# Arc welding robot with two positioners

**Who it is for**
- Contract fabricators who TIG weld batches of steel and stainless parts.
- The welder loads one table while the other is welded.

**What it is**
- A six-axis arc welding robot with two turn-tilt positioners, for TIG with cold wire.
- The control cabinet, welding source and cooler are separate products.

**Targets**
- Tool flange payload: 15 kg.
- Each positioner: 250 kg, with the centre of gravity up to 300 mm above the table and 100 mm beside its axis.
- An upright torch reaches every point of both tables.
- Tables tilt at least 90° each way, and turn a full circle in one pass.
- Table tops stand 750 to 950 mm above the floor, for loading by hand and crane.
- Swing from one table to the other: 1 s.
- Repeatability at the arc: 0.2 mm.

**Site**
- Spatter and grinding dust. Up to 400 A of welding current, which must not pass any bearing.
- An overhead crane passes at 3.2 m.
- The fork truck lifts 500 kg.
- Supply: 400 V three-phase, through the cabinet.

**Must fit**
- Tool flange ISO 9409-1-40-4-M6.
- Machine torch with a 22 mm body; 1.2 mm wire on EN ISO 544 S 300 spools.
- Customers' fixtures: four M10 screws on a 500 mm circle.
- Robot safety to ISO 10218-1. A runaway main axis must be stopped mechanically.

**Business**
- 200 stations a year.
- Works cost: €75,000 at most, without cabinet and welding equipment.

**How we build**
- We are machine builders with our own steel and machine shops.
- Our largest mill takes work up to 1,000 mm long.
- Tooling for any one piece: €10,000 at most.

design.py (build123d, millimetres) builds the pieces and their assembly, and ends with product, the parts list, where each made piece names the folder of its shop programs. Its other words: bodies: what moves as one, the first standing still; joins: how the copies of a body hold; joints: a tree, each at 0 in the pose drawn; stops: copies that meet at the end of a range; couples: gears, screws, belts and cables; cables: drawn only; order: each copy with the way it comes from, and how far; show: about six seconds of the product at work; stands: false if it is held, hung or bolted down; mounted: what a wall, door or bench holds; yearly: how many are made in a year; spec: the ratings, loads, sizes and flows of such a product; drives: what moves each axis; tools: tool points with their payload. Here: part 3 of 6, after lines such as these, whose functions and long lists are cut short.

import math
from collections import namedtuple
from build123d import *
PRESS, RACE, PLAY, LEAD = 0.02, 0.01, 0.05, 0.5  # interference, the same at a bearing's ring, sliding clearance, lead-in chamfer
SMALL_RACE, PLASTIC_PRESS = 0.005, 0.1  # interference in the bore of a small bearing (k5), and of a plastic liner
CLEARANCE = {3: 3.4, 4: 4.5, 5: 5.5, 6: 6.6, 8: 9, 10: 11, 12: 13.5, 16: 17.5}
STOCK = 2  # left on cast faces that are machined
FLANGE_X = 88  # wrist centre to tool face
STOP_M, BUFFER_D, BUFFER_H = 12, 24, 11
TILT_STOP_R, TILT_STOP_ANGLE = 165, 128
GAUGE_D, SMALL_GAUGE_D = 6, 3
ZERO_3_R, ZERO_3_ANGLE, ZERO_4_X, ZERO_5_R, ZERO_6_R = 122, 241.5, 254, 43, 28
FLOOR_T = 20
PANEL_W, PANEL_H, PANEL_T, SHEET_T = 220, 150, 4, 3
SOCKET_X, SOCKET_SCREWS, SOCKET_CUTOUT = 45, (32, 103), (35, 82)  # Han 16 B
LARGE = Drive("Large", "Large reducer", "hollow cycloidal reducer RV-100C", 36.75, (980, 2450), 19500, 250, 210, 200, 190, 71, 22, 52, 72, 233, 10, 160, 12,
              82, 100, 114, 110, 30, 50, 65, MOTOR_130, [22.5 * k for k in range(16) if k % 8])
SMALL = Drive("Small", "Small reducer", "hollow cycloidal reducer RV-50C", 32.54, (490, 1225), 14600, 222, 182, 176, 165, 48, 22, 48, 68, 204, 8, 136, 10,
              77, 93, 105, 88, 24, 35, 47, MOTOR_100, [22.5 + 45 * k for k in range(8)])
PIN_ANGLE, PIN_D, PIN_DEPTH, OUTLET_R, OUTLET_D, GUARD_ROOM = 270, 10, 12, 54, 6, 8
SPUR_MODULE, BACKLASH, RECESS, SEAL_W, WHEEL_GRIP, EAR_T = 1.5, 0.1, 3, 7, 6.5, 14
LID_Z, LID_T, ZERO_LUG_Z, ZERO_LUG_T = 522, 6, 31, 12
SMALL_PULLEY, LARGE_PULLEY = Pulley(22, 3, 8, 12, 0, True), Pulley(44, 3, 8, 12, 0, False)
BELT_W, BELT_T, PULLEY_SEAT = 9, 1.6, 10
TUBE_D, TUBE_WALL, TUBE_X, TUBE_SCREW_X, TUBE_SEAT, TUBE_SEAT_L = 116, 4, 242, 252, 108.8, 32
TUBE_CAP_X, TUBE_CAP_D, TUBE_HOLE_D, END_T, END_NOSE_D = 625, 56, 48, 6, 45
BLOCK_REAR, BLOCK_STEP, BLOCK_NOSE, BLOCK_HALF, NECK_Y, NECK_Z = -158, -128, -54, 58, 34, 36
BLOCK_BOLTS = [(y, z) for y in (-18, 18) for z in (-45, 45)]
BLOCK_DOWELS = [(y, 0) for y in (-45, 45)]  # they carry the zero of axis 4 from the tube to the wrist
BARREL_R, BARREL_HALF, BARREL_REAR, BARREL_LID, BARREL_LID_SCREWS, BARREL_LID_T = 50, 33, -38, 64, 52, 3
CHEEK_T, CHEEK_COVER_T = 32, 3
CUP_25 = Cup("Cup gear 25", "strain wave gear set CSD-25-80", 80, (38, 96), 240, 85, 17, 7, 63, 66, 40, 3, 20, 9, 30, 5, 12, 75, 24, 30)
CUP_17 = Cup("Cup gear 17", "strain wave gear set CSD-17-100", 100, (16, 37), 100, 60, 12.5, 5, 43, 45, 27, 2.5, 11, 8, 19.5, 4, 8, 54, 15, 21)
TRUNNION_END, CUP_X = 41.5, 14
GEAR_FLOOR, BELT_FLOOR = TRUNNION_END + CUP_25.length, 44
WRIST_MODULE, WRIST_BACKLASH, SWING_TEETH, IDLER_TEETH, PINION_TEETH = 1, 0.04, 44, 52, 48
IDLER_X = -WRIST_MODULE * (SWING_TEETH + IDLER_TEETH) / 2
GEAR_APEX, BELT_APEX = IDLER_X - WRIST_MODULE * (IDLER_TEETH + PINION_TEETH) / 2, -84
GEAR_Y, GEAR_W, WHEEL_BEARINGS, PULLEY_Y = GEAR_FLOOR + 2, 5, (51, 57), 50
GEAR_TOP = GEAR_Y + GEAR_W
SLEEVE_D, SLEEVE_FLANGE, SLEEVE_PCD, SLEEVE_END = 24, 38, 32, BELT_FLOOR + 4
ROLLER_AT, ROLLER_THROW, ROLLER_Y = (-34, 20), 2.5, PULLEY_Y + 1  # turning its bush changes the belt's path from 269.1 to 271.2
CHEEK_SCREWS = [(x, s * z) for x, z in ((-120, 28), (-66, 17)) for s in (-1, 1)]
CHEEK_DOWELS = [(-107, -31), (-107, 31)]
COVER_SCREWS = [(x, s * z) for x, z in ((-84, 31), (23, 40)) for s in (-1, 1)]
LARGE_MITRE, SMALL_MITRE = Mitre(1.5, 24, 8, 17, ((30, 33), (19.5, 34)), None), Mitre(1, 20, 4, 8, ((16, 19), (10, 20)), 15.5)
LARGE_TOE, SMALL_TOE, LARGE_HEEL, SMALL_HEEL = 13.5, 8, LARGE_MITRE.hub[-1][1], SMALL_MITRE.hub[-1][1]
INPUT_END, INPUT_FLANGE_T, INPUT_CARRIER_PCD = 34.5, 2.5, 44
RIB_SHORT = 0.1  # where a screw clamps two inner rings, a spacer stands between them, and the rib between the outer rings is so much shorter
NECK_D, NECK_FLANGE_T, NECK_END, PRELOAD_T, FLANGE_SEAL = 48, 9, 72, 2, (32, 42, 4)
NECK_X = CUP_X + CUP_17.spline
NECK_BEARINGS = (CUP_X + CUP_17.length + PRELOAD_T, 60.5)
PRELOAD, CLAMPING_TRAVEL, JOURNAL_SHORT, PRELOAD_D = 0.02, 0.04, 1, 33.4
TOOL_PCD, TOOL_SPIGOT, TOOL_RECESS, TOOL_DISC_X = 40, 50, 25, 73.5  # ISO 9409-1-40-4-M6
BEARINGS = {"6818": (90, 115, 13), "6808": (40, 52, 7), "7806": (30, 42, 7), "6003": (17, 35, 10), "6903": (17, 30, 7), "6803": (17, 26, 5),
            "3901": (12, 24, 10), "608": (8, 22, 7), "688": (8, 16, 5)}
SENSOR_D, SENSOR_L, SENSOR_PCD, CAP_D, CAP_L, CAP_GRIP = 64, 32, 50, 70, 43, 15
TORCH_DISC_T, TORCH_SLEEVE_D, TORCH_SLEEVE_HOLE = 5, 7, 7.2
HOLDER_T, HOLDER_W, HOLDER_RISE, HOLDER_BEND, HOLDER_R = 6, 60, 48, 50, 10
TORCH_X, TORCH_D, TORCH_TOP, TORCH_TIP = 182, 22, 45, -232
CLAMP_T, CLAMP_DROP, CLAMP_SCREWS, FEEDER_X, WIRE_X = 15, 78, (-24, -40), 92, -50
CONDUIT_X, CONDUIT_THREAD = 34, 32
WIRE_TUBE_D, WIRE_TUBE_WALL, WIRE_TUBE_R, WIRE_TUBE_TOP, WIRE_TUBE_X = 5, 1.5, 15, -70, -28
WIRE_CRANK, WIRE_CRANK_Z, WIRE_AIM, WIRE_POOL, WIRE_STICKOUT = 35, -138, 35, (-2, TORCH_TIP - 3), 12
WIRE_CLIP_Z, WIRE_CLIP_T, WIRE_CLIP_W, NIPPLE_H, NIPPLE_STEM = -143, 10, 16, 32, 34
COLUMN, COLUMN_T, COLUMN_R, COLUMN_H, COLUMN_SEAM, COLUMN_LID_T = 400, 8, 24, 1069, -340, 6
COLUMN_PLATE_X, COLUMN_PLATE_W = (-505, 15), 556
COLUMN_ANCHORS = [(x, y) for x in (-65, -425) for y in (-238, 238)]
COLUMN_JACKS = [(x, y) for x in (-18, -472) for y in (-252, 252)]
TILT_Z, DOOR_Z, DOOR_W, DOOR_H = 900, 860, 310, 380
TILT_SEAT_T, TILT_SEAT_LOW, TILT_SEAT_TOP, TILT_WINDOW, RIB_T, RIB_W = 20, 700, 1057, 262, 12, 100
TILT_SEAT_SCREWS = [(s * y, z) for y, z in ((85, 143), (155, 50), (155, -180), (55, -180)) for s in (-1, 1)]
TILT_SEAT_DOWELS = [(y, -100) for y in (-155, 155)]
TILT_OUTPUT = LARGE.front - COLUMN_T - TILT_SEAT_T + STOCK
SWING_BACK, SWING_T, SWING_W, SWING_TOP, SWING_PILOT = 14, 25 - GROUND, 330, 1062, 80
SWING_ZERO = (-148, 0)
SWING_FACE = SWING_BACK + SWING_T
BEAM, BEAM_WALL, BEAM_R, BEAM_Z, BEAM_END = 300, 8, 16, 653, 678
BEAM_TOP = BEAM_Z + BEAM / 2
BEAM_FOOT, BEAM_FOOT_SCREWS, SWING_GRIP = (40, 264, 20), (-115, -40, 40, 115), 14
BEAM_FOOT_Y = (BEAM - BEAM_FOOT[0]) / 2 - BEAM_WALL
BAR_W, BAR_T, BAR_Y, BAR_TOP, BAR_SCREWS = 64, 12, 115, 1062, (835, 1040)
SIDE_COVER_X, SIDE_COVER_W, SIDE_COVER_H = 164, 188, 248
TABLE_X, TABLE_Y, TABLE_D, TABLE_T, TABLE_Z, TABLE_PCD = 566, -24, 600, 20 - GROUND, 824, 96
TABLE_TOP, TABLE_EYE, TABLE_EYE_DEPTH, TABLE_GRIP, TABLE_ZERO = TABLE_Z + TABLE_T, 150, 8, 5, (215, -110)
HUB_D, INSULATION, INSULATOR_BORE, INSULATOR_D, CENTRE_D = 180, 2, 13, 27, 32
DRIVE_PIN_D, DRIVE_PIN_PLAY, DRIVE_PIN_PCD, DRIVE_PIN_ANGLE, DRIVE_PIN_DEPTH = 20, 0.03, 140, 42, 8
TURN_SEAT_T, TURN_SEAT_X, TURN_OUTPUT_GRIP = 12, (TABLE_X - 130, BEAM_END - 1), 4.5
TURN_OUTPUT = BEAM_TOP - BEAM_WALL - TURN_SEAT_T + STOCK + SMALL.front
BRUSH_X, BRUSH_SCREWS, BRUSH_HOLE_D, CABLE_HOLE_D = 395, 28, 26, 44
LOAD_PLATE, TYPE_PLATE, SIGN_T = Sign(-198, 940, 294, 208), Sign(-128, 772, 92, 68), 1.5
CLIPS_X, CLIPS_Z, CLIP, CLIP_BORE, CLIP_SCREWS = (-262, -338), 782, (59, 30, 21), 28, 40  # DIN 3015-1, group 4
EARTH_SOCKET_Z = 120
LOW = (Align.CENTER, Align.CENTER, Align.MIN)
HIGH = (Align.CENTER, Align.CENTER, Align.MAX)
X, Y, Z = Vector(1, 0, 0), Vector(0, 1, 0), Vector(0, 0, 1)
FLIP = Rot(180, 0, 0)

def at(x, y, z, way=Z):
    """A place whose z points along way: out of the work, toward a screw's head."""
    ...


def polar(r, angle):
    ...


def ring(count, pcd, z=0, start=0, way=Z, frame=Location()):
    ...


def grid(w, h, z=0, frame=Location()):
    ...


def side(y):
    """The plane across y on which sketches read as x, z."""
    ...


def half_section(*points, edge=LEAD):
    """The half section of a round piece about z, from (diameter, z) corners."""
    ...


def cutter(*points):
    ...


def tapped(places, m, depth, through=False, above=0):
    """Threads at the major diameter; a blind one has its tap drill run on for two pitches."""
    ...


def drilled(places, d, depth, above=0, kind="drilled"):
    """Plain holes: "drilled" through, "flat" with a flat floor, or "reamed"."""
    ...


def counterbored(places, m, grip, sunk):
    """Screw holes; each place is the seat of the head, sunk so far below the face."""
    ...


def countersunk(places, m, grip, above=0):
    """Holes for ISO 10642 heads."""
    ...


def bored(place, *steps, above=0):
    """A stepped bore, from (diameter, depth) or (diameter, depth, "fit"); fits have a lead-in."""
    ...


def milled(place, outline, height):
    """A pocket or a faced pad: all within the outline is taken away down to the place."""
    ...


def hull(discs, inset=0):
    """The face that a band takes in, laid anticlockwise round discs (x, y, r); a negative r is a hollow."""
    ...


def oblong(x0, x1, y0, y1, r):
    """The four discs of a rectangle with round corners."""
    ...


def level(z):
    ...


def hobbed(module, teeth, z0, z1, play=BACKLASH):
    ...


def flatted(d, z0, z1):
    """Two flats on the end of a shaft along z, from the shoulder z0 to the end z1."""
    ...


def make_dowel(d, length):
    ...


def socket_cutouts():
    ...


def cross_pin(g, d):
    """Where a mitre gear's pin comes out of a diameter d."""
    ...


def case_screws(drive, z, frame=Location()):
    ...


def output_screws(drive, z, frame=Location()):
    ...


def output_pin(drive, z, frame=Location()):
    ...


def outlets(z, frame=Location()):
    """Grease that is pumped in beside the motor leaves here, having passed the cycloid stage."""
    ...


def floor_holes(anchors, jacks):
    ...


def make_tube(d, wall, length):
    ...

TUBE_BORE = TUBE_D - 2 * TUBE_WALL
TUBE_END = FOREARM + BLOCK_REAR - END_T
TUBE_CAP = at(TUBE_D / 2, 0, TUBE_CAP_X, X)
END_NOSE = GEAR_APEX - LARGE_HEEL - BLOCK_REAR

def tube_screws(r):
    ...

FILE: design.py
def make_forearm_tube():
    with BuildPart() as tube:
        with BuildSketch(level(TUBE_X)):
            Circle(TUBE_D / 2)
            Circle(TUBE_BORE / 2, mode=Mode.SUBTRACT)
        extrude(amount=TUBE_END - TUBE_X)
        add(Solid.make_cylinder(TUBE_SEAT / 2, TUBE_SEAT_L, level(TUBE_X)), mode=Mode.SUBTRACT)  # ground
        countersunk(tube_screws(TUBE_D / 2 - 0.3), 5, TUBE_WALL, above=0.3)
        drilled([at(0, TUBE_D / 2, ZERO_4_X, Y)], SMALL_GAUGE_D, TUBE_WALL, kind="reamed through")
        bored(TUBE_CAP, (TUBE_HOLE_D, 10))  # to guide the shafts in by, and to look for leaking grease
    return tube.part


def make_tube_cap():
    """A soft plug, drawn as it lies on the tube; z points outward from the tube's crown."""
    def along_tube(r):
        return Solid.make_cylinder(r, 2 * TUBE_CAP_D, Plane((0, -TUBE_CAP_D, -TUBE_D / 2), z_dir=Y))

    with BuildPart() as cap:
        Cylinder(TUBE_CAP_D / 2, 30)
        add(along_tube(TUBE_D / 2), mode=Mode.SUBTRACT)
        with BuildSketch(level(1)):
            Circle(TUBE_HOLE_D / 2 + 0.2)
            Circle(TUBE_HOLE_D / 2 - 1.5, mode=Mode.SUBTRACT)
        extrude(amount=-13)
        add(along_tube(TUBE_D / 2 + 1.5), mode=Mode.INTERSECT)
    return cap.part


def make_forearm_end():
    """Welded into the tube; its nose centres the wrist and holds the outer shaft's front bearing."""
    spigot, pilot, front, (_, seat, wide) = TUBE_BORE - 0.6, END_NOSE_D - PLAY, END_T + END_NOSE, BEARINGS["6003"]
    with BuildPart() as end:
        revolve(half_section((seat - 4, -END_T), (spigot, -END_T), (spigot, 0), (TUBE_D, 0), (TUBE_D, END_T), (pilot, END_T), (pilot, front), (seat - RACE, front),
                             (seat - RACE, front - wide), (seat - 4, front - wide)))
        tapped([Pos(y, z, END_T) for y, z in BLOCK_BOLTS], 6, 2 * END_T, through=True)
        drilled([Pos(y, z, END_T) for y, z in BLOCK_DOWELS], 6 - PRESS, 2 * END_T, kind="reamed through")
    return end.part


# ================================================================ wrist
def block_side():
    upper = [(BLOCK_STEP, BLOCK_HALF), (BLOCK_STEP, NECK_Z), (-85, NECK_Z), (-76, 28), (-62, 26), (BLOCK_NOSE, 18)]
    with BuildSketch() as view:  # slopes leave room for the neck at the ends of its swing
        Polygon((BLOCK_REAR, BLOCK_HALF), *upper, *((x, -z) for x, z in upper[::-1]), (BLOCK_REAR, -BLOCK_HALF), align=None)
        fillet([v for v in view.vertices() if v.X == BLOCK_STEP and abs(v.Y) == NECK_Z], 6.5)
        fillet([v for v in view.vertices() if v.X == -76], 10)
    return view.face()


def block_end():
    with BuildSketch() as view:
        Rectangle(2 * BLOCK_HALF, 2 * BLOCK_HALF)
        chamfer(view.vertices(), 20)
    return view.face()


def make_wrist_block():
    with BuildPart() as block:
        extrude(side(0) * block_side(), BLOCK_HALF, both=True)
        extrude(Plane.YZ * block_end(), -BLOCK_REAR, -X, mode=Mode.INTERSECT)
        for s, apex, d in ((1, GEAR_APEX, 42), (-1, BELT_APEX, SLEEVE_D + 2)):
            face = at(0, s * NECK_Y, 0, Y * s)
            milled(face, hull(oblong(BLOCK_STEP, BLOCK_NOSE + 12, -BLOCK_HALF - 12, BLOCK_HALF + 12, 10)), BLOCK_HALF - NECK_Y)
            bored(face * Pos(apex, 0, 0), (d, NECK_Y - 5))
            tapped([face * Pos(x, z, 0) for x, z in CHEEK_SCREWS], 5, 12)
            drilled([face * Pos(x, z, 0) for x, z in CHEEK_DOWELS], 4 - PRESS, 9, kind="reamed")
        bored(at(BLOCK_REAR, 0, 0, -X), (END_NOSE_D, END_NOSE + 1, "fit"), (42, GEAR_APEX - BLOCK_REAR), (SLEEVE_D + 2, BELT_APEX - BLOCK_REAR))
        counterbored([at(BLOCK_STEP - 7, y, z, X) for y, z in BLOCK_BOLTS], 6, BLOCK_STEP - 7 - BLOCK_REAR, 9)
        drilled([at(BLOCK_REAR, y, z, -X) for y, z in BLOCK_DOWELS], 6 + PRESS, 8, kind="reamed")
        milled(Pos(0, 0, NECK_Z - 4), hull(oblong(-116, -72, -13, 13, 4.5)), 4)
        tapped([ZERO_PLATE * Pos(0, y, 0) for y in (-28, 28)], 4, 8)
    return block.part


ZERO_PLATE = at((BLOCK_REAR + BLOCK_STEP) / 2, BLOCK_HALF, 0, Y)


def make_zero_plate():
    with BuildPart() as plate:
        with BuildSketch():
            RectangleRounded(24, 76, 2)
        extrude(amount=LID_T)
        countersunk([Pos(0, y, LID_T) for y in (-28, 28)], 4, LID_T)
    return plate.part


def keyhole():
    with BuildSketch() as outline:
        Circle(BARREL_R)
        Rectangle(-BLOCK_STEP - 0.2, 2 * NECK_Z, align=(Align.MAX, Align.CENTER))
        fillet(outline.vertices().filter_by_position(Axis.X, -BARREL_R, -1), 20)
    return outline.face()


# The cheeks' z runs along axis 5
CHEEK_TOP = NECK_Y + CHEEK_T
CUP_5, CUP_6 = at(0, 0, GEAR_FLOOR, -Z), Pos(0, 0, CUP_X)
ROLLER_SCREW = Pos(ROLLER_AT[0] + ROLLER_THROW, ROLLER_AT[1], 0)


def cheek_body(pocket, floor):
    """What the two prongs of the wrist's fork share."""
    _, outside, wide = BEARINGS["6808"]
    extrude(level(NECK_Y) * keyhole(), CHEEK_T, Z)
    milled(Pos(0, 0, floor), pocket, CHEEK_TOP - floor)
    bored(at(0, 0, NECK_Y, -Z), (outside - RACE, wide, "fit"), (outside - 4, BELT_FLOOR - NECK_Y))
    counterbored([Pos(x, z, NECK_Y + 6) for x, z in CHEEK_SCREWS], 5, 6, CHEEK_T - 6)
    drilled([at(x, z, NECK_Y, -Z) for x, z in CHEEK_DOWELS], 4 + PRESS, 7, kind="reamed")
    tapped([Pos(x, z, CHEEK_TOP) for x, z in COVER_SCREWS], 3, 8)


def make_gear_cheek():
    g, (_, seat, wide) = CUP_25, BEARINGS["6803"]
    with BuildPart() as cheek:
        cheek_body(hull([(0, 0, g.d / 2 + 0.6), (-47, 39, -10), (GEAR_APEX, 0, 26.5), (-47, -39, -10)]), GEAR_FLOOR)
        bored(Pos(0, 0, GEAR_FLOOR), (g.d, g.spline, "fit"), (g.room, g.length - 1))
        tapped(spline_screws(g, g.spline, CUP_5), 3, 6)
        bored(at(GEAR_APEX, 0, NECK_Y, -Z), (seat - RACE, wide, "fit"), (seat - 3, GEAR_FLOOR - NECK_Y))
        bored(Pos(GEAR_APEX, 0, GEAR_FLOOR), (seat - RACE, wide, "fit"))
        drilled([Pos(IDLER_X, 0, GEAR_FLOOR)], BEARINGS["688"][0], GEAR_FLOOR - NECK_Y, kind="reamed through")
    return cheek.part


def sleeve_screws(z, frame=Location()):
    return ring(3, SLEEVE_PCD, z, frame=frame)


def make_belt_cheek():
    floor = BELT_FLOOR - NECK_Y
    with BuildPart() as cheek:
        cheek_body(hull([(0, 0, 30), (*ROLLER_AT, 15.2), (BELT_APEX, 0, 27)]), BELT_FLOOR)
        bored(Pos(BELT_APEX, 0, BELT_FLOOR), (SLEEVE_D, floor, "fit"))
        tapped(sleeve_screws(BELT_FLOOR, Pos(BELT_APEX, 0, 0)), 3, floor, through=True)
        tapped([ROLLER_SCREW * Pos(0, 0, BELT_FLOOR)], 4, floor, through=True)
        drilled([Pos(ZERO_5_R, 0, CHEEK_TOP)], SMALL_GAUGE_D, CHEEK_T, kind="reamed through")
    return cheek.part


def make_cheek_cover():
    with BuildPart() as cover:
        extrude(keyhole(), CHEEK_COVER_T, Z)
        countersunk([Pos(x, z, CHEEK_COVER_T) for x, z in COVER_SCREWS], 3, CHEEK_COVER_T)
        tapped([Pos(x, 0, CHEEK_COVER_T) for x in (0, -90)], 5, CHEEK_COVER_T, through=True)  # plugs: for grease on the gear side, blind on the belt side
    return cover.part


# A cup gear's z runs from the open end, where the wave generator goes in, to the boss of the flexspline
def spline_screws(g, z, frame=Location()):
    return ring(g.case_count, g.case_pcd, z, 180 / g.case_count, -Z, frame)


def boss_screws(g, z, frame=Location()):
    return ring(g.out_count, g.out_pcd, z, 0, -Z, frame)


def generator_screws(g, z, frame=Location()):
    return ring(4, g.in_pcd, z, 45, -Z, frame)


def make_circular_spline(g):
    with BuildPart() as spline:
        revolve(half_section((g.cup + 2 * PLAY, 0), (g.d - PLAY, 0), (g.d - PLAY, g.spline), (g.cup + 2 * PLAY, g.spline), edge=0.3))
        drilled(spline_screws(g, 0), CLEARANCE[3], g.spline)
    return spline.part


def make_flexspline(g):
    inside, floor = g.cup - 1.6, g.length - g.boss_t
    with BuildPart() as cup:
        revolve(half_section((inside, 0), (g.cup, 0), (g.cup, floor + 0.8), (g.boss, floor + 0.8), (g.boss, g.length), (g.pilot, g.length), (g.pilot, floor),
                             (inside, floor), edge=0))
        drilled(boss_screws(g, floor), CLEARANCE[g.out_screw], g.boss_t)
    return cup.part


def make_cup_generator(g):
    with BuildPart() as generator:
        revolve(half_section((g.bore, 0), (g.cup - 1.7, 0), (g.cup - 1.7, g.spline), (g.bore, g.spline), edge=0.3))
        tapped(generator_screws(g, 0), 3, g.spline, through=True)
    return generator.part


BARREL_BACK = at(BARREL_REAR, 0, 0, -X)
BARREL_CUP = at(CUP_X, 0, 0, X)


def make_barrel():
    """The swing body with both trunnions; z runs along axis 5 toward the gears, x along the neck."""
    trunnion, pilot, shoulder, end = BEARINGS["6808"][0] + RACE, CUP_25.pilot - PLAY, 43.5, TRUNNION_END + CUP_25.boss_t - 0.5
    with BuildPart() as barrel:
        revolve(half_section((0, -BELT_FLOOR), (trunnion, -BELT_FLOOR), (trunnion, -NECK_Y), (shoulder, -NECK_Y), (shoulder, -BARREL_HALF), (2 * BARREL_R, -BARREL_HALF),
                             (2 * BARREL_R, BARREL_HALF), (shoulder, BARREL_HALF), (shoulder, NECK_Y), (trunnion, NECK_Y), (trunnion, TRUNNION_END),
                             (pilot, TRUNNION_END), (pilot, end), (0, end)))
        milled(BARREL_BACK, hull(oblong(-44, 44, -44, 44, 10)), BARREL_R + BARREL_REAR)
        bored(BARREL_BACK, (CUP_17.d, NECK_X + NECK_FLANGE_T - BARREL_REAR, "fit"), (NECK_D, BARREL_R - BARREL_REAR))
        bored(at(0, 0, -BELT_FLOOR, -Z), (SLEEVE_D, BELT_FLOOR - 25, "fit"))
        tapped(grid(BARREL_LID_SCREWS, BARREL_LID_SCREWS, frame=BARREL_BACK), 4, 9)
        tapped(spline_screws(CUP_17, CUP_17.spline + NECK_FLANGE_T, BARREL_CUP), 3, 7)
        tapped(sleeve_screws(BELT_FLOOR, FLIP), 3, 7)
        tapped(boss_screws(CUP_25, CUP_25.length, CUP_5), CUP_25.out_screw, 8.2)
        drilled([Pos(0, 0, end)], BEARINGS["688"][0], 11, kind="reamed")
        drilled([at(ZERO_5_R, 0, -BARREL_HALF, -Z), at(BARREL_R, 0, ZERO_6_R, X)], SMALL_GAUGE_D, 5, kind="reamed")
    return barrel.part


def make_barrel_lid():
    with BuildPart() as lid:
        add(make_flat(BARREL_LID, BARREL_LID, BARREL_LID_T, 4))
        countersunk(grid(BARREL_LID_SCREWS, BARREL_LID_SCREWS, BARREL_LID_T), 4, BARREL_LID_T)
        countersunk(ring(3, INPUT_CARRIER_PCD, BARREL_LID_T), 3, BARREL_LID_T)
    return lid.part


# The pieces that carry a mitre gear have its apex as their origin, and its hub toward +z
def make_input_carrier():
    (_, seat, wide), pilot, back = BEARINGS["688"], CUP_17.d - PLAY, -BARREL_REAR
    rib_end = INPUT_END - wide - RIB_SHORT
    with BuildPart() as carrier:
        revolve(half_section((seat - RACE, SMALL_HEEL), (seat + 6, SMALL_HEEL), (seat + 6, back - 8), (pilot, back - 8), (pilot, back), (seat - RACE, back),
                             (seat - RACE, rib_end), (seat - 3, rib_end), (seat - 3, SMALL_HEEL + wide), (seat - RACE, SMALL_HEEL + wide)))
        tapped(ring(3, INPUT_CARRIER_PCD, back), 3, 8, through=True)
    return carrier.part


def make_input_shaft():
    """Turns the wave generator of axis 6."""
    d, pilot, flange, face = SMALL_MITRE.bore, CUP_17.bore - PLAY, CUP_17.in_pcd + 8, INPUT_FLANGE_T - CUP_X
    with BuildPart() as shaft:
        revolve(half_section((0, -CUP_X - 3), (pilot, -CUP_X - 3), (pilot, -CUP_X), (flange, -CUP_X), (flange, face), (d + 2, face), (d + 2, SMALL_TOE - PLAY),
                             (d - PLAY, SMALL_TOE - PLAY), (d - PLAY, INPUT_END - 0.2), (0, INPUT_END - 0.2), edge=0.3))
        countersunk(ring(4, CUP_17.in_pcd, face, 45), 3, INPUT_FLANGE_T)
        drilled([cross_pin(SMALL_MITRE, d)], 3 - PRESS, d, kind="reamed through")
        tapped([Pos(0, 0, INPUT_END - 0.2)], 4, 10)
    return shaft.part


def make_bearing_sleeve():
    """Holds a cross shaft in two bearings, one behind the mitre gear and one under the pulley."""
    (_, seat, wide), d = BEARINGS["688"], SLEEVE_D - PLAY
    with BuildPart() as sleeve:
        revolve(half_section((seat - RACE, SMALL_HEEL), (d, SMALL_HEEL), (d, BELT_FLOOR), (SLEEVE_FLANGE, BELT_FLOOR), (SLEEVE_FLANGE, SLEEVE_END), (seat - RACE, SLEEVE_END),
                             (seat - RACE, SLEEVE_END - wide), (seat - 3, SLEEVE_END - wide), (seat - 3, SMALL_HEEL + wide), (seat - RACE, SMALL_HEEL + wide)))
        drilled(sleeve_screws(SLEEVE_END), CLEARANCE[3], SLEEVE_END - BELT_FLOOR)
    return sleeve.part


CROSS_SHAFT_END = PULLEY_Y + PULLEY_SEAT - 0.5


def make_cross_shaft():
    d, journal = SMALL_MITRE.bore - PLAY, BEARINGS["688"][0] + SMALL_RACE
    with BuildPart() as shaft:
        revolve(half_section((0, SMALL_TOE), (d, SMALL_TOE), (d, SMALL_HEEL - 1), (journal, SMALL_HEEL), (journal, SLEEVE_END), (10, SLEEVE_END), (10, PULLEY_Y),
                             (d, PULLEY_Y), (d, CROSS_SHAFT_END), (0, CROSS_SHAFT_END), edge=0.3))
        flatted(SMALL_PULLEY.bore, PULLEY_Y, CROSS_SHAFT_END)
        drilled([cross_pin(SMALL_MITRE, SMALL_MITRE.bore)], 3 - PRESS, SMALL_MITRE.bore, kind="reamed through")
        tapped([Pos(0, 0, CROSS_SHAFT_END)], 4, 10)
    return shaft.part


ROLLER_TOP = ROLLER_Y + BEARINGS["3901"][2]


def make_tension_bush():
    """The eccentric under the belt's roller: turned by a pin in its small hole, and clamped by its screw."""
    journal = BEARINGS["3901"][0] + RACE
    with BuildPart() as bush:
        revolve(half_section((0, BELT_FLOOR), (journal + 3, BELT_FLOOR), (journal + 3, ROLLER_Y), (journal, ROLLER_Y), (journal, ROLLER_TOP), (0, ROLLER_TOP), edge=0.3))
        drilled([Pos(ROLLER_THROW, 0, ROLLER_TOP)], CLEARANCE[4], ROLLER_TOP - BELT_FLOOR)
        drilled([Pos(-3.5, 0, ROLLER_TOP)], 2.5, ROLLER_TOP - BELT_FLOOR)
    return bush.part


def make_neck():
    """Goes into the barrel from behind; its flange is screwed down together with the circular spline."""
    (_, seat, wide), (rear, front), flange, step = BEARINGS["7806"], NECK_BEARINGS, NECK_X + NECK_FLANGE_T, NECK_BEARINGS[0] - 1
    with BuildPart() as neck:
        revolve(half_section((CUP_17.room, NECK_X), (CUP_17.d - PLAY, NECK_X), (CUP_17.d - PLAY, flange), (NECK_D - PRESS, flange), (NECK_D - PRESS, NECK_END),
                             (seat - RACE, NECK_END), (seat - RACE, front), (seat - 4, front), (seat - 4, rear + wide), (seat - RACE, rear + wide),
                             (seat - RACE, step), (CUP_17.room, step), edge=0.3))
        drilled(spline_screws(CUP_17, CUP_17.spline, CUP_6), CLEARANCE[3], NECK_FLANGE_T)
    return neck.part


WASHER_BOSS = PRELOAD_T + JOURNAL_SHORT - CLAMPING_TRAVEL
PRELOAD_SPACER_L = NECK_BEARINGS[1] - NECK_BEARINGS[0] - BEARINGS["7806"][2] - PRELOAD


def make_preload_washer():
    """Clamps the inner rings of the flange's two angular contact bearings, which stand back to back, on their spacer."""
    bore, boss = CUP_17.pilot + 0.2, BEARINGS["7806"][0] - 2
    with BuildPart() as washer:
        revolve(half_section((bore, 0), (PRELOAD_D, 0), (PRELOAD_D, PRELOAD_T), (boss, PRELOAD_T), (boss, WASHER_BOSS), (bore, WASHER_BOSS), edge=0))
        drilled(boss_screws(CUP_17, 0), CLEARANCE[CUP_17.out_screw], WASHER_BOSS)
    return washer.part


def make_preload_spacer():
    bore = BEARINGS["7806"][0] + 2 * PLAY
    with BuildPart() as spacer:
        revolve(half_section((bore, 0), (PRELOAD_D, 0), (PRELOAD_D, PRELOAD_SPACER_L), (bore, PRELOAD_SPACER_L), edge=0))
    return spacer.part


def make_tool_flange():
    (journal, _, wide), front, pilot, land = BEARINGS["7806"], NECK_BEARINGS[1], CUP_17.pilot - PLAY, FLANGE_SEAL[0]
    rear = NECK_BEARINGS[0] + JOURNAL_SHORT
    with BuildPart() as flange:  # ISO 9409-1-40-4-M6
        revolve(half_section((0, rear - 5), (pilot, rear - 5), (pilot, rear), (journal + RACE, rear), (journal + RACE, front + wide), (land, front + wide),
                             (land, TOOL_DISC_X), (62, TOOL_DISC_X), (62, FLANGE_X - 6), (TOOL_SPIGOT, FLANGE_X - 6), (TOOL_SPIGOT, FLANGE_X), (TOOL_RECESS, FLANGE_X),
                             (TOOL_RECESS, FLANGE_X - 6), (0, FLANGE_X - 6), edge=0.4))
        tapped(boss_screws(CUP_17, rear), CUP_17.out_screw, 9)
        tapped(ring(4, TOOL_PCD, FLANGE_X, 45), 6, FLANGE_X - TOOL_DISC_X, through=True)
        drilled([Pos(0, TOOL_PCD / 2, FLANGE_X)], 6, 9, kind="reamed")
        drilled([Pos(ZERO_6_R, 0, FLANGE_X - 6)], SMALL_GAUGE_D, FLANGE_X - 6 - TOOL_DISC_X, kind="reamed through")
    return flange.part


WHEEL_SEAT = GEAR_TOP - 3.5
INPUT_SPACER_L, WHEEL_SPACER_L = INPUT_END - SMALL_HEEL - 2 * BEARINGS["688"][2], WHEEL_BEARINGS[1] - WHEEL_BEARINGS[0] - BEARINGS["688"][2]


def make_swing_wheel():
    """Carries the wave generator of axis 5, and runs on a pin in the trunnion."""
    (_, seat, wide), (low, high), tip = BEARINGS["688"], WHEEL_BEARINGS, WRIST_MODULE * (SWING_TEETH + 2)
    pilot, flange = CUP_25.bore - PLAY, CUP_25.in_pcd + 7
    with BuildPart() as wheel:
        revolve(half_section((seat - RACE, low), (pilot, low), (pilot, GEAR_FLOOR), (flange, GEAR_FLOOR), (flange, GEAR_Y), (tip, GEAR_Y), (tip, GEAR_TOP),
                             (seat - RACE, GEAR_TOP), (seat - RACE, high - RIB_SHORT), (seat - 2, high - RIB_SHORT), (seat - 2, low + wide),
                             (seat - RACE, low + wide), edge=0.3))
        hobbed(WRIST_MODULE, SWING_TEETH, GEAR_Y, GEAR_TOP, WRIST_BACKLASH)
        counterbored(ring(4, CUP_25.in_pcd, WHEEL_SEAT, 45), 3, WHEEL_SEAT - GEAR_FLOOR, GEAR_TOP - WHEEL_SEAT)
    return wheel.part


def make_wheel_pin():
    (bore, _, wide), (low, high), foot = BEARINGS["688"], WHEEL_BEARINGS, TRUNNION_END + CUP_25.boss_t - 0.5
    d, journal, top = bore + PRESS, bore + SMALL_RACE, high + wide - 0.1
    with BuildPart() as pin:
        revolve(half_section((0, foot - 10), (d, foot - 10), (d, foot), (10, foot), (10, low), (journal, low), (journal, top), (0, top), edge=0.3))
        tapped([Pos(0, 0, top)], 5, 10)
    return pin.part


def make_idler():
    seat, tip = BEARINGS["688"][1] - RACE, WRIST_MODULE * (IDLER_TEETH + 2)
    with BuildPart() as idler:
        revolve(half_section((seat - 2, GEAR_Y - 1), (seat + 4, GEAR_Y - 1), (seat + 4, GEAR_Y), (tip, GEAR_Y), (tip, GEAR_TOP), (seat, GEAR_TOP), (seat, GEAR_Y),
                             (seat - 2, GEAR_Y), edge=0.3))
        hobbed(WRIST_MODULE, IDLER_TEETH, GEAR_Y, GEAR_TOP, WRIST_BACKLASH)
    return idler.part


def make_idler_pin():
    d, journal = BEARINGS["688"][0] + PRESS, BEARINGS["688"][0] + SMALL_RACE
    with BuildPart() as pin:
        revolve(half_section((0, GEAR_FLOOR - 20), (d, GEAR_FLOOR - 20), (d, GEAR_FLOOR), (10, GEAR_FLOOR), (10, GEAR_Y), (journal, GEAR_Y), (journal, GEAR_TOP),
                             (0, GEAR_TOP), edge=0.3))
    return pin.part


def make_wrist_pinion():
    seat, journal, tip, dish = LARGE_MITRE.bore - PLAY, BEARINGS["6803"][0] + RACE, WRIST_MODULE * (PINION_TEETH + 2), GEAR_TOP - 1.5
    with BuildPart() as pinion:
        revolve(half_section((0, LARGE_TOE), (seat, LARGE_TOE), (seat, LARGE_HEEL), (journal, LARGE_HEEL + 0.5), (journal, GEAR_FLOOR), (19.5, GEAR_FLOOR), (19.5, GEAR_Y),
                             (tip, GEAR_Y), (tip, GEAR_TOP), (30, GEAR_TOP), (30, dish), (0, dish), edge=0.3))
        flatted(LARGE_MITRE.bore, LARGE_HEEL, LARGE_TOE)
        hobbed(WRIST_MODULE, PINION_TEETH, GEAR_Y, GEAR_TOP, WRIST_BACKLASH)
    return pinion.part


# ================================================================ torch
SENSOR_END = FLANGE_X + SENSOR_L
HOLDER_X = SENSOR_END + TORCH_DISC_T
# The holder's level arm: origin on its top face at the end of the bend, in the flange's frame.
ARM_FRAME = Pos(HOLDER_X + HOLDER_T + HOLDER_R, 0, HOLDER_RISE) * Rot(0, HOLDER_BEND - 90, 0) * Pos(0, 0, HOLDER_R + HOLDER_T)
FEEDER_SCREWS = [Pos(FEEDER_X + x, 0, 0) for x in (-28, 28)]


def make_shock_sensor():
    with BuildPart() as sensor:
        revolve(half_section((0, -3), (TOOL_RECESS - PLAY, -3), (TOOL_RECESS - PLAY, 0), (52, 0), (52, 8), (SENSOR_D, 10), (SENSOR_D, 20), (58, 21), (58, 25),
                             (SENSOR_D, 26), (SENSOR_D, SENSOR_L), (0, SENSOR_L)))
        counterbored(ring(4, TOOL_PCD, 15, 45), 6, 15, SENSOR_L - 15)
        tapped(ring(4, SENSOR_PCD, SENSOR_L), 5, 11)
        drilled([at(0, TOOL_PCD / 2, 0, -Z)], 6 + PLAY, 7)
    return sensor.part


def make_sensor_cap():
    with BuildPart() as cap:
        revolve(half_section((36, 0), (CAP_D - 8, 0), (CAP_D - 2, 3), (CAP_D - 2, CAP_GRIP), (CAP_D, CAP_GRIP + 1), (CAP_D, CAP_L - 3), (CAP_D - 6, CAP_L),
                             (0, CAP_L), (0, CAP_L - 8), (36, CAP_L - 8)))
        counterbored(ring(4, SENSOR_PCD, CAP_GRIP), 5, CAP_GRIP, CAP_L - CAP_GRIP)
        drilled([Rot(0, 0, 45 + 90 * k) * at(CAP_D / 2, 0, CAP_GRIP + 6, X) for k in range(4)], 4, CAP_D / 2 - 16)  # vents
    return cap.part


def make_torch_insulator():
    with BuildPart() as disc:
        with BuildSketch():
            Circle(CAP_D / 2)
        extrude(amount=TORCH_DISC_T)
        drilled(ring(4, SENSOR_PCD, TORCH_DISC_T), TORCH_SLEEVE_HOLE, TORCH_DISC_T)
    return disc.part


def make_insulating_sleeve():
    return make_tube(TORCH_SLEEVE_D, 0.9, 2 * TORCH_DISC_T + HOLDER_T - 0.5)


def holder_arm():
    """The level arm with its holes, from the end of the bend."""
    with BuildSketch() as arm:
        Polygon((0, -HOLDER_W / 2), (FEEDER_X + 40, -HOLDER_W / 2), (TORCH_X - 14, -12), (TORCH_X - 14, 12), (FEEDER_X + 40, HOLDER_W / 2), (0, HOLDER_W / 2), align=None)
        with Locations(*FEEDER_SCREWS, *((TORCH_X + x, 0) for x in (*CLAMP_SCREWS, WIRE_X))):
            Circle(CLEARANCE[5] / 2, mode=Mode.SUBTRACT)
        with Locations((FEEDER_X, 0)):
            Circle(18, mode=Mode.SUBTRACT)
    return arm.face()


def holder_foot():
    with BuildSketch() as foot:
        Circle(CAP_D / 2)
        Rectangle(HOLDER_W, HOLDER_RISE, align=(Align.CENTER, Align.MIN))
        with PolarLocations(SENSOR_PCD / 2, 4):
            Circle(TORCH_SLEEVE_HOLE / 2, mode=Mode.SUBTRACT)
    return foot.face()


def make_torch_holder():
    centre = (HOLDER_X + HOLDER_T + HOLDER_R, HOLDER_RISE)
    with BuildPart() as holder:
        extrude(Plane.YZ.offset(HOLDER_X) * holder_foot(), HOLDER_T, X)
        with BuildSketch(level(HOLDER_RISE)):
            with Locations((HOLDER_X + HOLDER_T / 2, 0)):
                Rectangle(HOLDER_T, HOLDER_W)
        revolve(axis=Axis((centre[0], 0, centre[1]), Y), revolution_arc=HOLDER_BEND)
        extrude(ARM_FRAME * holder_arm(), HOLDER_T, -Plane(ARM_FRAME).z_dir)
    return holder.part


WIRE_SCREW = at(WIRE_X, 11, -CLAMP_T / 2, Y)


def make_torch_clamp():
    """Its set screw holds the liner's nipple in the upper clamp, and the wire guide in the lower."""
    with BuildPart() as clamp:
        with BuildSketch():
            Circle(18)
            add(hull(oblong(WIRE_X - 6, 29, -11, 11, 3)))
            with Locations((0, 0)):
                Rectangle(30, 2, align=(Align.MIN, Align.CENTER), mode=Mode.SUBTRACT)
        extrude(amount=-CLAMP_T)
        drilled([Location()], TORCH_D, CLAMP_T, kind="reamed through")
        tapped([Pos(x, 0, 0) for x in CLAMP_SCREWS], 5, CLAMP_T, through=True)
        drilled([Pos(WIRE_X, 0, 0)], WIRE_TUBE_D + PRESS, CLAMP_T, kind="reamed through")
        tapped([WIRE_SCREW], 4, 10, through=True)
        drilled([at(22, 11, -CLAMP_T / 2, Y)], CLEARANCE[5], 10)
        tapped([at(22, -11, -CLAMP_T / 2, -Y)], 5, 10, through=True)
    return clamp.part


def wire_guide_corners():
    """Points (x, z) beside the torch: down from the wire drive, cranked toward the torch, and aimed at the pool's edge."""
    (x, z), (dx, dz) = WIRE_POOL, polar(WIRE_STICKOUT, WIRE_AIM)
    crank, aim = (WIRE_TUBE_X - WIRE_X) / math.tan(math.radians(WIRE_CRANK)), (x - WIRE_TUBE_X) * math.tan(math.radians(WIRE_AIM))
    return [(WIRE_X, WIRE_TUBE_TOP), (WIRE_X, WIRE_CRANK_Z + crank), (WIRE_TUBE_X, WIRE_CRANK_Z), (WIRE_TUBE_X, z + aim), (x - dx, z + dz)]


def make_wire_guide():
    with BuildPart() as guide:
        with BuildLine(side(0)) as path:
            FilletPolyline(*wire_guide_corners(), radius=WIRE_TUBE_R)
        with BuildSketch(level(WIRE_TUBE_TOP)), Locations((WIRE_X, 0)):
            Circle(WIRE_TUBE_D / 2)
            Circle(WIRE_TUBE_D / 2 - WIRE_TUBE_WALL, mode=Mode.SUBTRACT)
        sweep(path=path.line)
    return guide.part


CLIP_SCREW = at((WIRE_TUBE_X - TORCH_D / 2) / 2 + 0.5, WIRE_CLIP_W / 2, -WIRE_CLIP_T / 2, Y)


def make_guide_clip():
    """One screw draws it shut on the torch, and its two prongs on the wire guide, which is aimed before."""
    end, slit = WIRE_TUBE_X - 7, WIRE_TUBE_D + PLAY
    with BuildPart() as clip:
        with BuildSketch():
            Circle(TORCH_D / 2 + 4)
            add(hull(oblong(end, 0, -WIRE_CLIP_W / 2, WIRE_CLIP_W / 2, 2)))
            Rectangle(1 - end, slit, align=(Align.MAX, Align.CENTER), mode=Mode.SUBTRACT)
            Circle(TORCH_D / 2, mode=Mode.SUBTRACT)
        extrude(amount=-WIRE_CLIP_T)
        drilled([CLIP_SCREW], CLEARANCE[4], (WIRE_CLIP_W - slit) / 2)
        tapped([CLIP_SCREW * Pos(0, 0, -WIRE_CLIP_W) * FLIP], 4, (WIRE_CLIP_W - slit) / 2, through=True)
    return clip.part


def make_liner_nipple():
    """The wire's liner ends in it; z = 0 is the holder's top, and its stem reaches into the wire drive."""
    bore = WIRE_TUBE_D - 2 * WIRE_TUBE_WALL
    with BuildPart() as nipple:
        revolve(half_section((bore, -NIPPLE_STEM), (WIRE_TUBE_D, -NIPPLE_STEM), (WIRE_TUBE_D, 0), (10, 0), (10, 8), (14, 10), (14, NIPPLE_H - 8), (10, NIPPLE_H - 6),
                             (10, NIPPLE_H), (bore, NIPPLE_H)))
    return nipple.part

def make_torch():
    with BuildPart() as torch:
        revolve(half_section((0, TORCH_TOP), (TORCH_D, TORCH_TOP), (TORCH_D, TORCH_TIP + 48), (12, TORCH_TIP + 48), (12, TORCH_TIP + 30), (2.4, TORCH_TIP + 28),
                             (2.4, TORCH_TIP + 3), (0, TORCH_TIP)))
        with BuildSketch(level(4)):
            add(hull([(0, 0, 13), (CONDUIT_X, 0, 21)]))
        extrude(amount=24)
        drilled([Pos(CONDUIT_X, 0, 28)], CONDUIT_THREAD, 12)
    return torch.part


def make_gas_nozzle():
    with BuildPart() as nozzle:
        revolve(half_section((12, 48), (TORCH_D - 1, 48), (TORCH_D - 1, 20), (15, 6), (12, 6), edge=0))
    return nozzle.part


HOSE_RISE, HOSE_R, HOSE_TURN, HOSE_ANGLE = 75, 100, 72, 20


def make_corrugated_hose():
    bend = Axis((-HOSE_R, 0, HOSE_RISE), -Y)
    with BuildPart() as hose:
        revolve(half_section((24, -11), (CONDUIT_THREAD, -11), (CONDUIT_THREAD, 0), (42, 0), (42, 22), (33, 22), (33, HOSE_RISE), (24, HOSE_RISE), edge=0))
        with BuildSketch(level(HOSE_RISE)):
            Circle(16.5)
            Circle(12, mode=Mode.SUBTRACT)
        revolve(axis=bend, revolution_arc=HOSE_TURN)
        fold = cutter((28, -2.5), (38, -2.5), (42, 0), (38, 2.5), (28, 2.5))
        add([Pos(0, 0, z) * fold for z in range(29, HOSE_RISE, 10)] + [(Pos(0, 0, HOSE_RISE) * fold).rotate(bend, a) for a in range(2, HOSE_TURN, 6)])
    return hose.part


def make_wire_drive():
    """The wire passes its rollers in the block between the two torch clamps, from the liner's nipple to the wire guide."""
    x, inlet, outlet = TORCH_X + WIRE_X - FEEDER_X, HOLDER_T - NIPPLE_STEM + 8, HOLDER_T + WIRE_TUBE_TOP - 8
    with BuildPart() as drive:
        Box(66, 30, 26, align=HIGH)
        with Locations(at(0, 0, -46, Y)):
            Cylinder(40, 30)
            Cylinder(9, 40)
        with Locations((x, 0, inlet)):
            Box(14, 18, inlet - outlet, align=HIGH)
        drilled([Pos(x, 0, inlet), at(x, 0, outlet, -Z)], WIRE_TUBE_D + PLAY, 8)
        drilled([Pos(x, 0, inlet)], WIRE_TUBE_D - 2 * WIRE_TUBE_WALL, inlet - outlet)
        with BuildSketch(side(15)):  # the pressure roller's lever
            add(hull([(14, -24, 5), (28, -64, 7)]))
        extrude(amount=-5)
        with Locations(at(28, 20, -64, Y)):
            Cylinder(6, 10, align=LOW)
        with Locations((0, 0, 0)):
            Cylinder(17, 72, align=LOW)
        tapped([Pos(x, 0, 0) for x in (-28, 28)], 5, 13)
    return drive.part


# ================================================================ positioners
TILT_DRIVE = at(TILT_OUTPUT, 0, TILT_Z, X) * Rot(0, 0, -90)
TILT_AXIS = at(0, 0, TILT_Z, X)
TILT_STOPS = [TILT_AXIS * Pos(*polar(TILT_STOP_R, s * TILT_STOP_ANGLE - 90), 0) for s in (-1, 1)]
TILT_GAUGE = TILT_AXIS * Pos(*SWING_ZERO, 0)
SWING_STOP = at(0, -TILT_STOP_R, 0, -Z)
TURN_DRIVE = Pos(TABLE_X, TABLE_Y, TURN_OUTPUT) * Rot(0, 0, 180)
CLIP_HOLES = [at(x + s * CLIP_SCREWS / 2, COLUMN / 2, CLIPS_Z, Y) for x in CLIPS_X for s in (-1, 1)]
DOOR = at(-COLUMN, 0, DOOR_Z, -X)
DOOR_SCREWS = (DOOR_W - 20, DOOR_H - 20)
COLUMN_EARTH = at(COLUMN_T - COLUMN, -SOCKET_X, DOOR_Z - DOOR_H / 2 - 25, X) * Rot(0, 0, 90)
SIDE_COVER = at(SIDE_COVER_X, BEAM / 2, BEAM_Z, Y)
END_SCREWS = [at(BEAM_END, y * (BEAM - BEAM_WALL) / 2, BEAM_Z + z * 118, X) for y in (-1, 1) for z in (-1, 1)]
CABLE_HOLE_X = SWING_FACE + BAR_W / 2 + 4


def on_tilt_seat(holes, x):
    return [at(x, y, TILT_Z + z, X) for y, z in holes]


def make_column_plate():
    with BuildPart() as plate:
        with BuildSketch():
            add(hull(oblong(*COLUMN_PLATE_X, -COLUMN_PLATE_W / 2, COLUMN_PLATE_W / 2, 3)))
            add(hull(oblong(60 - COLUMN, -60, 60 - COLUMN / 2, COLUMN / 2 - 60, 30)), mode=Mode.SUBTRACT)
        extrude(amount=FLOOR_T)
        floor_holes(COLUMN_ANCHORS, COLUMN_JACKS)
    return plate.part


def column_wall(x0, x1):
    outline = oblong(-COLUMN, 0, -COLUMN / 2, COLUMN / 2, COLUMN_R)
    with BuildSketch(level(FLOOR_T)) as wall:
        add(hull(outline))
        add(hull(outline, COLUMN_T), mode=Mode.SUBTRACT)
        with Locations(((x0 + x1) / 2, 0)):
            Rectangle(x1 - x0, 2 * COLUMN, mode=Mode.INTERSECT)
    return wall.sketch


def make_column_front():
    with BuildPart() as column:
        extrude(column_wall(COLUMN_SEAM, 1), COLUMN_H - FLOOR_T, Z)
        drilled([TILT_AXIS], TILT_WINDOW, COLUMN_T)
        drilled([*TILT_STOPS, TILT_GAUGE], CLEARANCE[STOP_M], COLUMN_T)
        countersunk(on_tilt_seat(TILT_SEAT_SCREWS, 0), 8, COLUMN_T)
        drilled(on_tilt_seat(TILT_SEAT_DOWELS, 0), PIN_D + PRESS, COLUMN_T, kind="reamed through")
        tapped([hole for hole in CLIP_HOLES if hole.position.X > COLUMN_SEAM], 6, COLUMN_T, through=True)
        for sign in (LOAD_PLATE, TYPE_PLATE):
            tapped(sign_screws(sign, 0, sign_place(sign)), 3, COLUMN_T, through=True)
    return column.part


TILT_SEAT = TILT_AXIS * Pos(0, 0, -COLUMN_T - TILT_SEAT_T) * FLIP  # its back


def make_tilt_seat():
    """Carries the tilt reducer behind the column's front."""
    half, through = COLUMN / 2 - COLUMN_R, TILT_SEAT_T - STOCK
    with BuildPart() as seat:
        extrude(Plane.YZ.offset(-COLUMN_T) * hull(oblong(-half, half, TILT_SEAT_LOW, TILT_SEAT_TOP, 4)), TILT_SEAT_T, -X)
        bored(TILT_SEAT, (LARGE.flange + 4, STOCK), (LARGE.body, TILT_SEAT_T, "fit"))
        drilled([place * FLIP for place in case_screws(LARGE, -LARGE.front, TILT_DRIVE)], CLEARANCE[10], through)
        tapped([place * Pos(0, 0, -COLUMN_T - TILT_SEAT_T) * FLIP for place in TILT_STOPS], STOP_M, TILT_SEAT_T, through=True)
        drilled([TILT_SEAT * Pos(*SWING_ZERO, 0)], PIN_D, TILT_SEAT_T, kind="reamed through")
        tapped(on_tilt_seat(TILT_SEAT_SCREWS, -COLUMN_T), 8, TILT_SEAT_T, through=True)
        drilled([place * FLIP for place in on_tilt_seat(TILT_SEAT_DOWELS, -COLUMN_T - TILT_SEAT_T)], PIN_D - PRESS, TILT_SEAT_T, kind="reamed through")
    return seat.part


def make_column_rib():
    """Ties the column's front to its sides, under the tilt seat."""
    half, corner = COLUMN / 2 - COLUMN_T, COLUMN_R - COLUMN_T
    with BuildPart() as rib:
        with BuildSketch(level(TILT_SEAT_LOW - RIB_T)) as outline:
            with Locations((-COLUMN_T, 0)):
                Rectangle(RIB_W, 2 * half, align=(Align.MAX, Align.CENTER))
            chamfer(outline.vertices().group_by(Axis.X)[-1], corner)
        extrude(amount=RIB_T)
    return rib.part


def doorway():
    return hull(oblong(20 - DOOR_W / 2, DOOR_W / 2 - 20, 20 - DOOR_H / 2, DOOR_H / 2 - 20, 15))


def make_column_back():
    with BuildPart() as column:
        extrude(column_wall(-COLUMN - 1, COLUMN_SEAM), COLUMN_H - FLOOR_T, Z)
        milled(DOOR * Pos(0, 0, -COLUMN_T), doorway(), COLUMN_T)
        tapped(grid(*DOOR_SCREWS, frame=DOOR) + [COLUMN_EARTH * Pos(0, 0, -COLUMN_T) * FLIP], 6, COLUMN_T, through=True)
        tapped([hole for hole in CLIP_HOLES if hole.position.X < COLUMN_SEAM], 6, COLUMN_T, through=True)
    return column.part


def make_column_lid():
    with BuildPart() as lid:
        extrude(hull(oblong(-COLUMN, 0, -COLUMN / 2, COLUMN / 2, COLUMN_R), 3), COLUMN_LID_T, Z)
    return lid.part


def make_column_door():
    with BuildPart() as door:
        with BuildSketch():
            RectangleRounded(DOOR_W, DOOR_H, 8)
        extrude(amount=PANEL_T)
        drilled(grid(*DOOR_SCREWS, PANEL_T), CLEARANCE[6], PANEL_T)
        socket_cutouts()
        drilled([Pos(0, -EARTH_SOCKET_Z, PANEL_T)], 24.5, PANEL_T)
    return door.part


def make_flat(w, h, thick, corner):
    with BuildPart() as plate:
        with BuildSketch():
            RectangleRounded(w, h, corner)
        extrude(amount=thick)
    return plate.part


def sign_place(sign):
    return at(sign.x, COLUMN / 2, sign.z, Y)


def sign_screws(sign, z, frame=Location()):
    return grid(sign.w - 22, sign.h - 10, z, frame)


def make_sign(sign):
    with BuildPart() as plate:
        add(make_flat(sign.w, sign.h, SIGN_T, 3))
        drilled(sign_screws(sign, SIGN_T), CLEARANCE[3], SIGN_T)
    return plate.part


def make_pipe_clip():
    """One half; z = 0 is its back."""
    w, deep, high = CLIP
    with BuildPart() as clip:
        add(make_flat(w, deep, high, 4))
        drilled([at(0, deep / 2, high, Y)], CLIP_BORE, deep)
        counterbored([at(s * CLIP_SCREWS / 2, 0, 6, -Z) for s in (-1, 1)], 6, high - 6, 6)
    return clip.part


SPACER_T, SPACER_SPIGOT = SWING_BACK - TILT_OUTPUT, 21


def make_tilt_spacer():
    """Between the tilt reducer's face, z = 0, and the swing plate; it centres the one on the other."""
    bore, d, spigot = LARGE.tube + GUARD_ROOM, LARGE.output + 14, SWING_PILOT - PLAY
    with BuildPart() as spacer:
        revolve(half_section((bore, 0), (LARGE.output, 0), (LARGE.output, -RECESS), (d, -RECESS), (d, SPACER_T), (spigot, SPACER_T), (spigot, SPACER_T + SPACER_SPIGOT),
                             (bore, SPACER_T + SPACER_SPIGOT)))
        drilled(output_screws(LARGE, SPACER_T), CLEARANCE[12], SPACER_T)
        drilled([output_pin(LARGE, SPACER_T)], PIN_D + PRESS, SPACER_T, kind="reamed through")
        drilled(outlets(SPACER_T), OUTLET_D, SPACER_T)
    return spacer.part


def swing_clamp_holes():
    return [Pos(x, -300, SWING_T) for x in (-90, 90)]


def foot_screws(z):
    """The screws of the beam's feet, on the swing plate; their heads are sunk in its back."""
    return [at(s * BEAM_FOOT_Y, BEAM_Z - TILT_Z + up, z, -Z) for s in (-1, 1) for up in BEAM_FOOT_SCREWS]


def foot_dowels(z):
    return [at(s * BEAM_FOOT_Y, BEAM_Z - TILT_Z, z, -Z) for s in (-1, 1)]


def box_side_screws(z):
    return [at(s * BAR_Y, up - TILT_Z, z, -Z) for s in (-1, 1) for up in BAR_SCREWS]


def make_swing_plate():
    """z = 0 is its back on the tilt axis; y is up."""
    low, top = BEAM_Z - BEAM / 2 - TILT_Z - 8, SWING_TOP - TILT_Z
    with BuildPart() as plate:
        with BuildSketch() as outline:
            with Locations((0, (low + top) / 2)):
                Rectangle(SWING_W, top - low)
            chamfer(outline.vertices().group_by(Axis.Y)[-1], 32)
            chamfer(outline.vertices().group_by(Axis.Y)[0], 14)
        extrude(amount=SWING_T)
        drilled(output_screws(LARGE, SWING_T), CLEARANCE[12], SWING_T)
        drilled(swing_clamp_holes(), 9, SWING_T)
        counterbored(foot_screws(SWING_T - SWING_GRIP), 10, SWING_GRIP, SWING_T - SWING_GRIP)
        counterbored(box_side_screws(SWING_T - SWING_GRIP), 6, SWING_GRIP, SWING_T - SWING_GRIP)
        drilled([output_pin(LARGE, 0) * FLIP, *foot_dowels(0)], PIN_D + PRESS, SWING_T, kind="reamed through")
        drilled([at(*SWING_ZERO, 0, -Z)], PIN_D, SWING_T, kind="reamed through")
        tapped(outlets(SWING_T), 8, SWING_T, through=True)
        tapped([SWING_STOP], STOP_M, SWING_T, through=True)
        bored(FLIP, (SWING_PILOT, SWING_T, "fit"))
    return plate.part


def make_beam_foot():
    """Welded to a side wall in the beam's mouth, along its back and ends only; z = 0 lies flush with the beam's end."""
    with BuildPart() as foot:
        with BuildSketch():
            Rectangle(*BEAM_FOOT[:2])
        extrude(amount=BEAM_FOOT[2])
        tapped([at(0, y, 0, -Z) for y in BEAM_FOOT_SCREWS], 10, BEAM_FOOT[2], through=True)
        drilled([FLIP], PIN_D - PRESS, BEAM_FOOT[2], kind="reamed through")
    return foot.part


def turn_seat_screws(z):
    return grid(200, 240, z, Pos(sum(TURN_SEAT_X) / 2, 0, 0))


def turn_seat_dowels(z):
    return [Pos(TABLE_X + x, 90, z) for x in (-90, 90)]


def make_beam():
    with BuildPart() as beam:
        with BuildSketch(Plane.YZ.offset(SWING_FACE)):
            with Locations((0, BEAM_Z)):
                RectangleRounded(BEAM, BEAM, BEAM_R)
                RectangleRounded(BEAM - 2 * BEAM_WALL, BEAM - 2 * BEAM_WALL, BEAM_R - BEAM_WALL, mode=Mode.SUBTRACT)
        extrude(amount=BEAM_END - SWING_FACE)
        bored(Pos(TABLE_X, TABLE_Y, BEAM_TOP), (SMALL.body + 4, BEAM_WALL))
        bored(Pos(CABLE_HOLE_X, 0, BEAM_TOP), (CABLE_HOLE_D, BEAM_WALL))
        drilled(case_screws(SMALL, BEAM_TOP - TURN_OUTPUT, TURN_DRIVE) + turn_seat_screws(BEAM_TOP), CLEARANCE[8], BEAM_WALL)
        drilled(turn_seat_dowels(BEAM_TOP), 8 + PRESS, BEAM_WALL, kind="reamed through")
        bored(Pos(BRUSH_X, TABLE_Y, BEAM_TOP), (BRUSH_HOLE_D, BEAM_WALL))
        drilled([Pos(TABLE_X - TABLE_ZERO[0], TABLE_Y, BEAM_TOP)], 16, BEAM_WALL, kind="reamed through")  # to master the table by
        tapped([Pos(BRUSH_X, TABLE_Y + y, BEAM_TOP) for y in (-BRUSH_SCREWS, BRUSH_SCREWS)], 6, BEAM_WALL, through=True)
        milled(SIDE_COVER * Pos(0, 0, -BEAM_WALL), hull(oblong(20 - SIDE_COVER_W / 2, SIDE_COVER_W / 2 - 20, -100, 100, 15)), BEAM_WALL)
        tapped(grid(SIDE_COVER_W - 20, SIDE_COVER_H - 20, frame=SIDE_COVER), 5, BEAM_WALL, through=True)
        drilled([at(x, y, BEAM_Z - BEAM / 2, -Z) for x in (300, 450, 600) for y in (-60, 60)], 24, BEAM_WALL)  # vents
        tapped(END_SCREWS, 4, 10)
    return beam.part


def make_turn_seat():
    """Carries the table's reducer under the beam's top wall."""
    top, half = BEAM_TOP - BEAM_WALL, BEAM / 2 - BEAM_R
    with BuildPart() as seat:
        extrude(level(top) * hull(oblong(*TURN_SEAT_X, -half, half, 4)), TURN_SEAT_T, -Z)
        bored(at(TABLE_X, TABLE_Y, top - TURN_SEAT_T, -Z), (SMALL.flange + 4, STOCK), (SMALL.body, TURN_SEAT_T, "fit"))
        drilled([place * FLIP for place in case_screws(SMALL, -SMALL.front, TURN_DRIVE)], CLEARANCE[8], TURN_SEAT_T - STOCK)
        tapped(turn_seat_screws(top), 8, TURN_SEAT_T, through=True)
        drilled([place * FLIP for place in turn_seat_dowels(top - TURN_SEAT_T)], 8 - PRESS, TURN_SEAT_T, kind="reamed through")
    return seat.part


def make_side_cover():
    with BuildPart() as cover:
        add(make_flat(SIDE_COVER_W, SIDE_COVER_H, SHEET_T, 4))
        drilled(grid(SIDE_COVER_W - 20, SIDE_COVER_H - 20, SHEET_T), CLEARANCE[5], SHEET_T)
    return cover.part


def make_end_cover():
    with BuildPart() as cover:
        add(make_flat(BEAM + 2, BEAM + 2, SHEET_T, BEAM_R + 1))
        drilled(grid(BEAM - BEAM_WALL, 236, SHEET_T), CLEARANCE[4], SHEET_T)
    return cover.part


def make_box_side():
    with BuildPart() as bar:
        with BuildSketch():
            Rectangle(BAR_W, BAR_TOP - BEAM_TOP, align=(Align.MIN, Align.MIN))
        extrude(amount=BAR_T)
        tapped([at(BAR_W, z - BEAM_TOP, BAR_T / 2, X) for z in BAR_SCREWS], 5, 11)
        tapped([at(0, z - BEAM_TOP, BAR_T / 2, -X) for z in BAR_SCREWS], 6, 13)
    return bar.part


BOX_BEND_R, BOX_COVER_W, BOX_COVER_Z, BOX_COVER_X = 4, 2 * BAR_Y + BAR_T, (BEAM_TOP + 2, BAR_TOP + 5), (SWING_FACE - 8, SWING_FACE + BAR_W)
FLAP_X, FLAP_H = (SWING_FACE + 1, SWING_FACE + BAR_W - BOX_BEND_R - 2), 35


def make_box_cover():
    (back, front), (low, top) = BOX_COVER_X, BOX_COVER_Z
    with BuildPart() as cover:
        with BuildSketch(side(0)) as view:
            Polygon((front, low), (front + SHEET_T, low), (front + SHEET_T, top + SHEET_T), (back, top + SHEET_T), (back, top), (front, top), align=None)
            fillet([v for v in view.vertices() if (v.X, v.Y) == (front, top)], BOX_BEND_R)
            fillet([v for v in view.vertices() if (v.X, v.Y) == (front + SHEET_T, top + SHEET_T)], BOX_BEND_R + SHEET_T)
        extrude(amount=BOX_COVER_W / 2, both=True)
        with BuildSketch(Plane.YZ.offset(FLAP_X[0])):  # a flap hangs from each end of the top
            with Locations((0, top - FLAP_H)):
                RectangleRounded(BOX_COVER_W + 2 * (BOX_BEND_R + SHEET_T), 2 * (FLAP_H + SHEET_T), BOX_BEND_R + SHEET_T)
                RectangleRounded(BOX_COVER_W + 2 * BOX_BEND_R, 2 * FLAP_H, BOX_BEND_R, mode=Mode.SUBTRACT)
            with Locations((0, top + SHEET_T - FLAP_H)):
                Rectangle(2 * BOX_COVER_W, 2 * FLAP_H, align=(Align.CENTER, Align.MIN), mode=Mode.INTERSECT)
        extrude(amount=FLAP_X[1] - FLAP_X[0])
        drilled([at(front + SHEET_T, y, z, X) for y in (-BAR_Y, BAR_Y) for z in BAR_SCREWS], CLEARANCE[5], SHEET_T)
    return cover.part


# Disc, sleeve and bushes insulate the table from its hub, and a plastic holder the brush from the beam: the welding current passes no bearing.
# Three laminate pins drive the table, 5 kN each at the peak. Its screws only hold it down, with 12 kN each on wide washers; springs make up for creep.
HUB_TOP, HUB_PHASE = TABLE_Z - INSULATION - TURN_OUTPUT, 30


def table_screws(z, start=0):
    return ring(6, TABLE_PCD, z, start)


def drive_pins(z, start=0):
    return ring(3, DRIVE_PIN_PCD, z, DRIVE_PIN_ANGLE + start)


def make_drive_pin():
    return make_dowel(DRIVE_PIN_D - DRIVE_PIN_PLAY, HUB_TOP + INSULATION + DRIVE_PIN_DEPTH - 1)
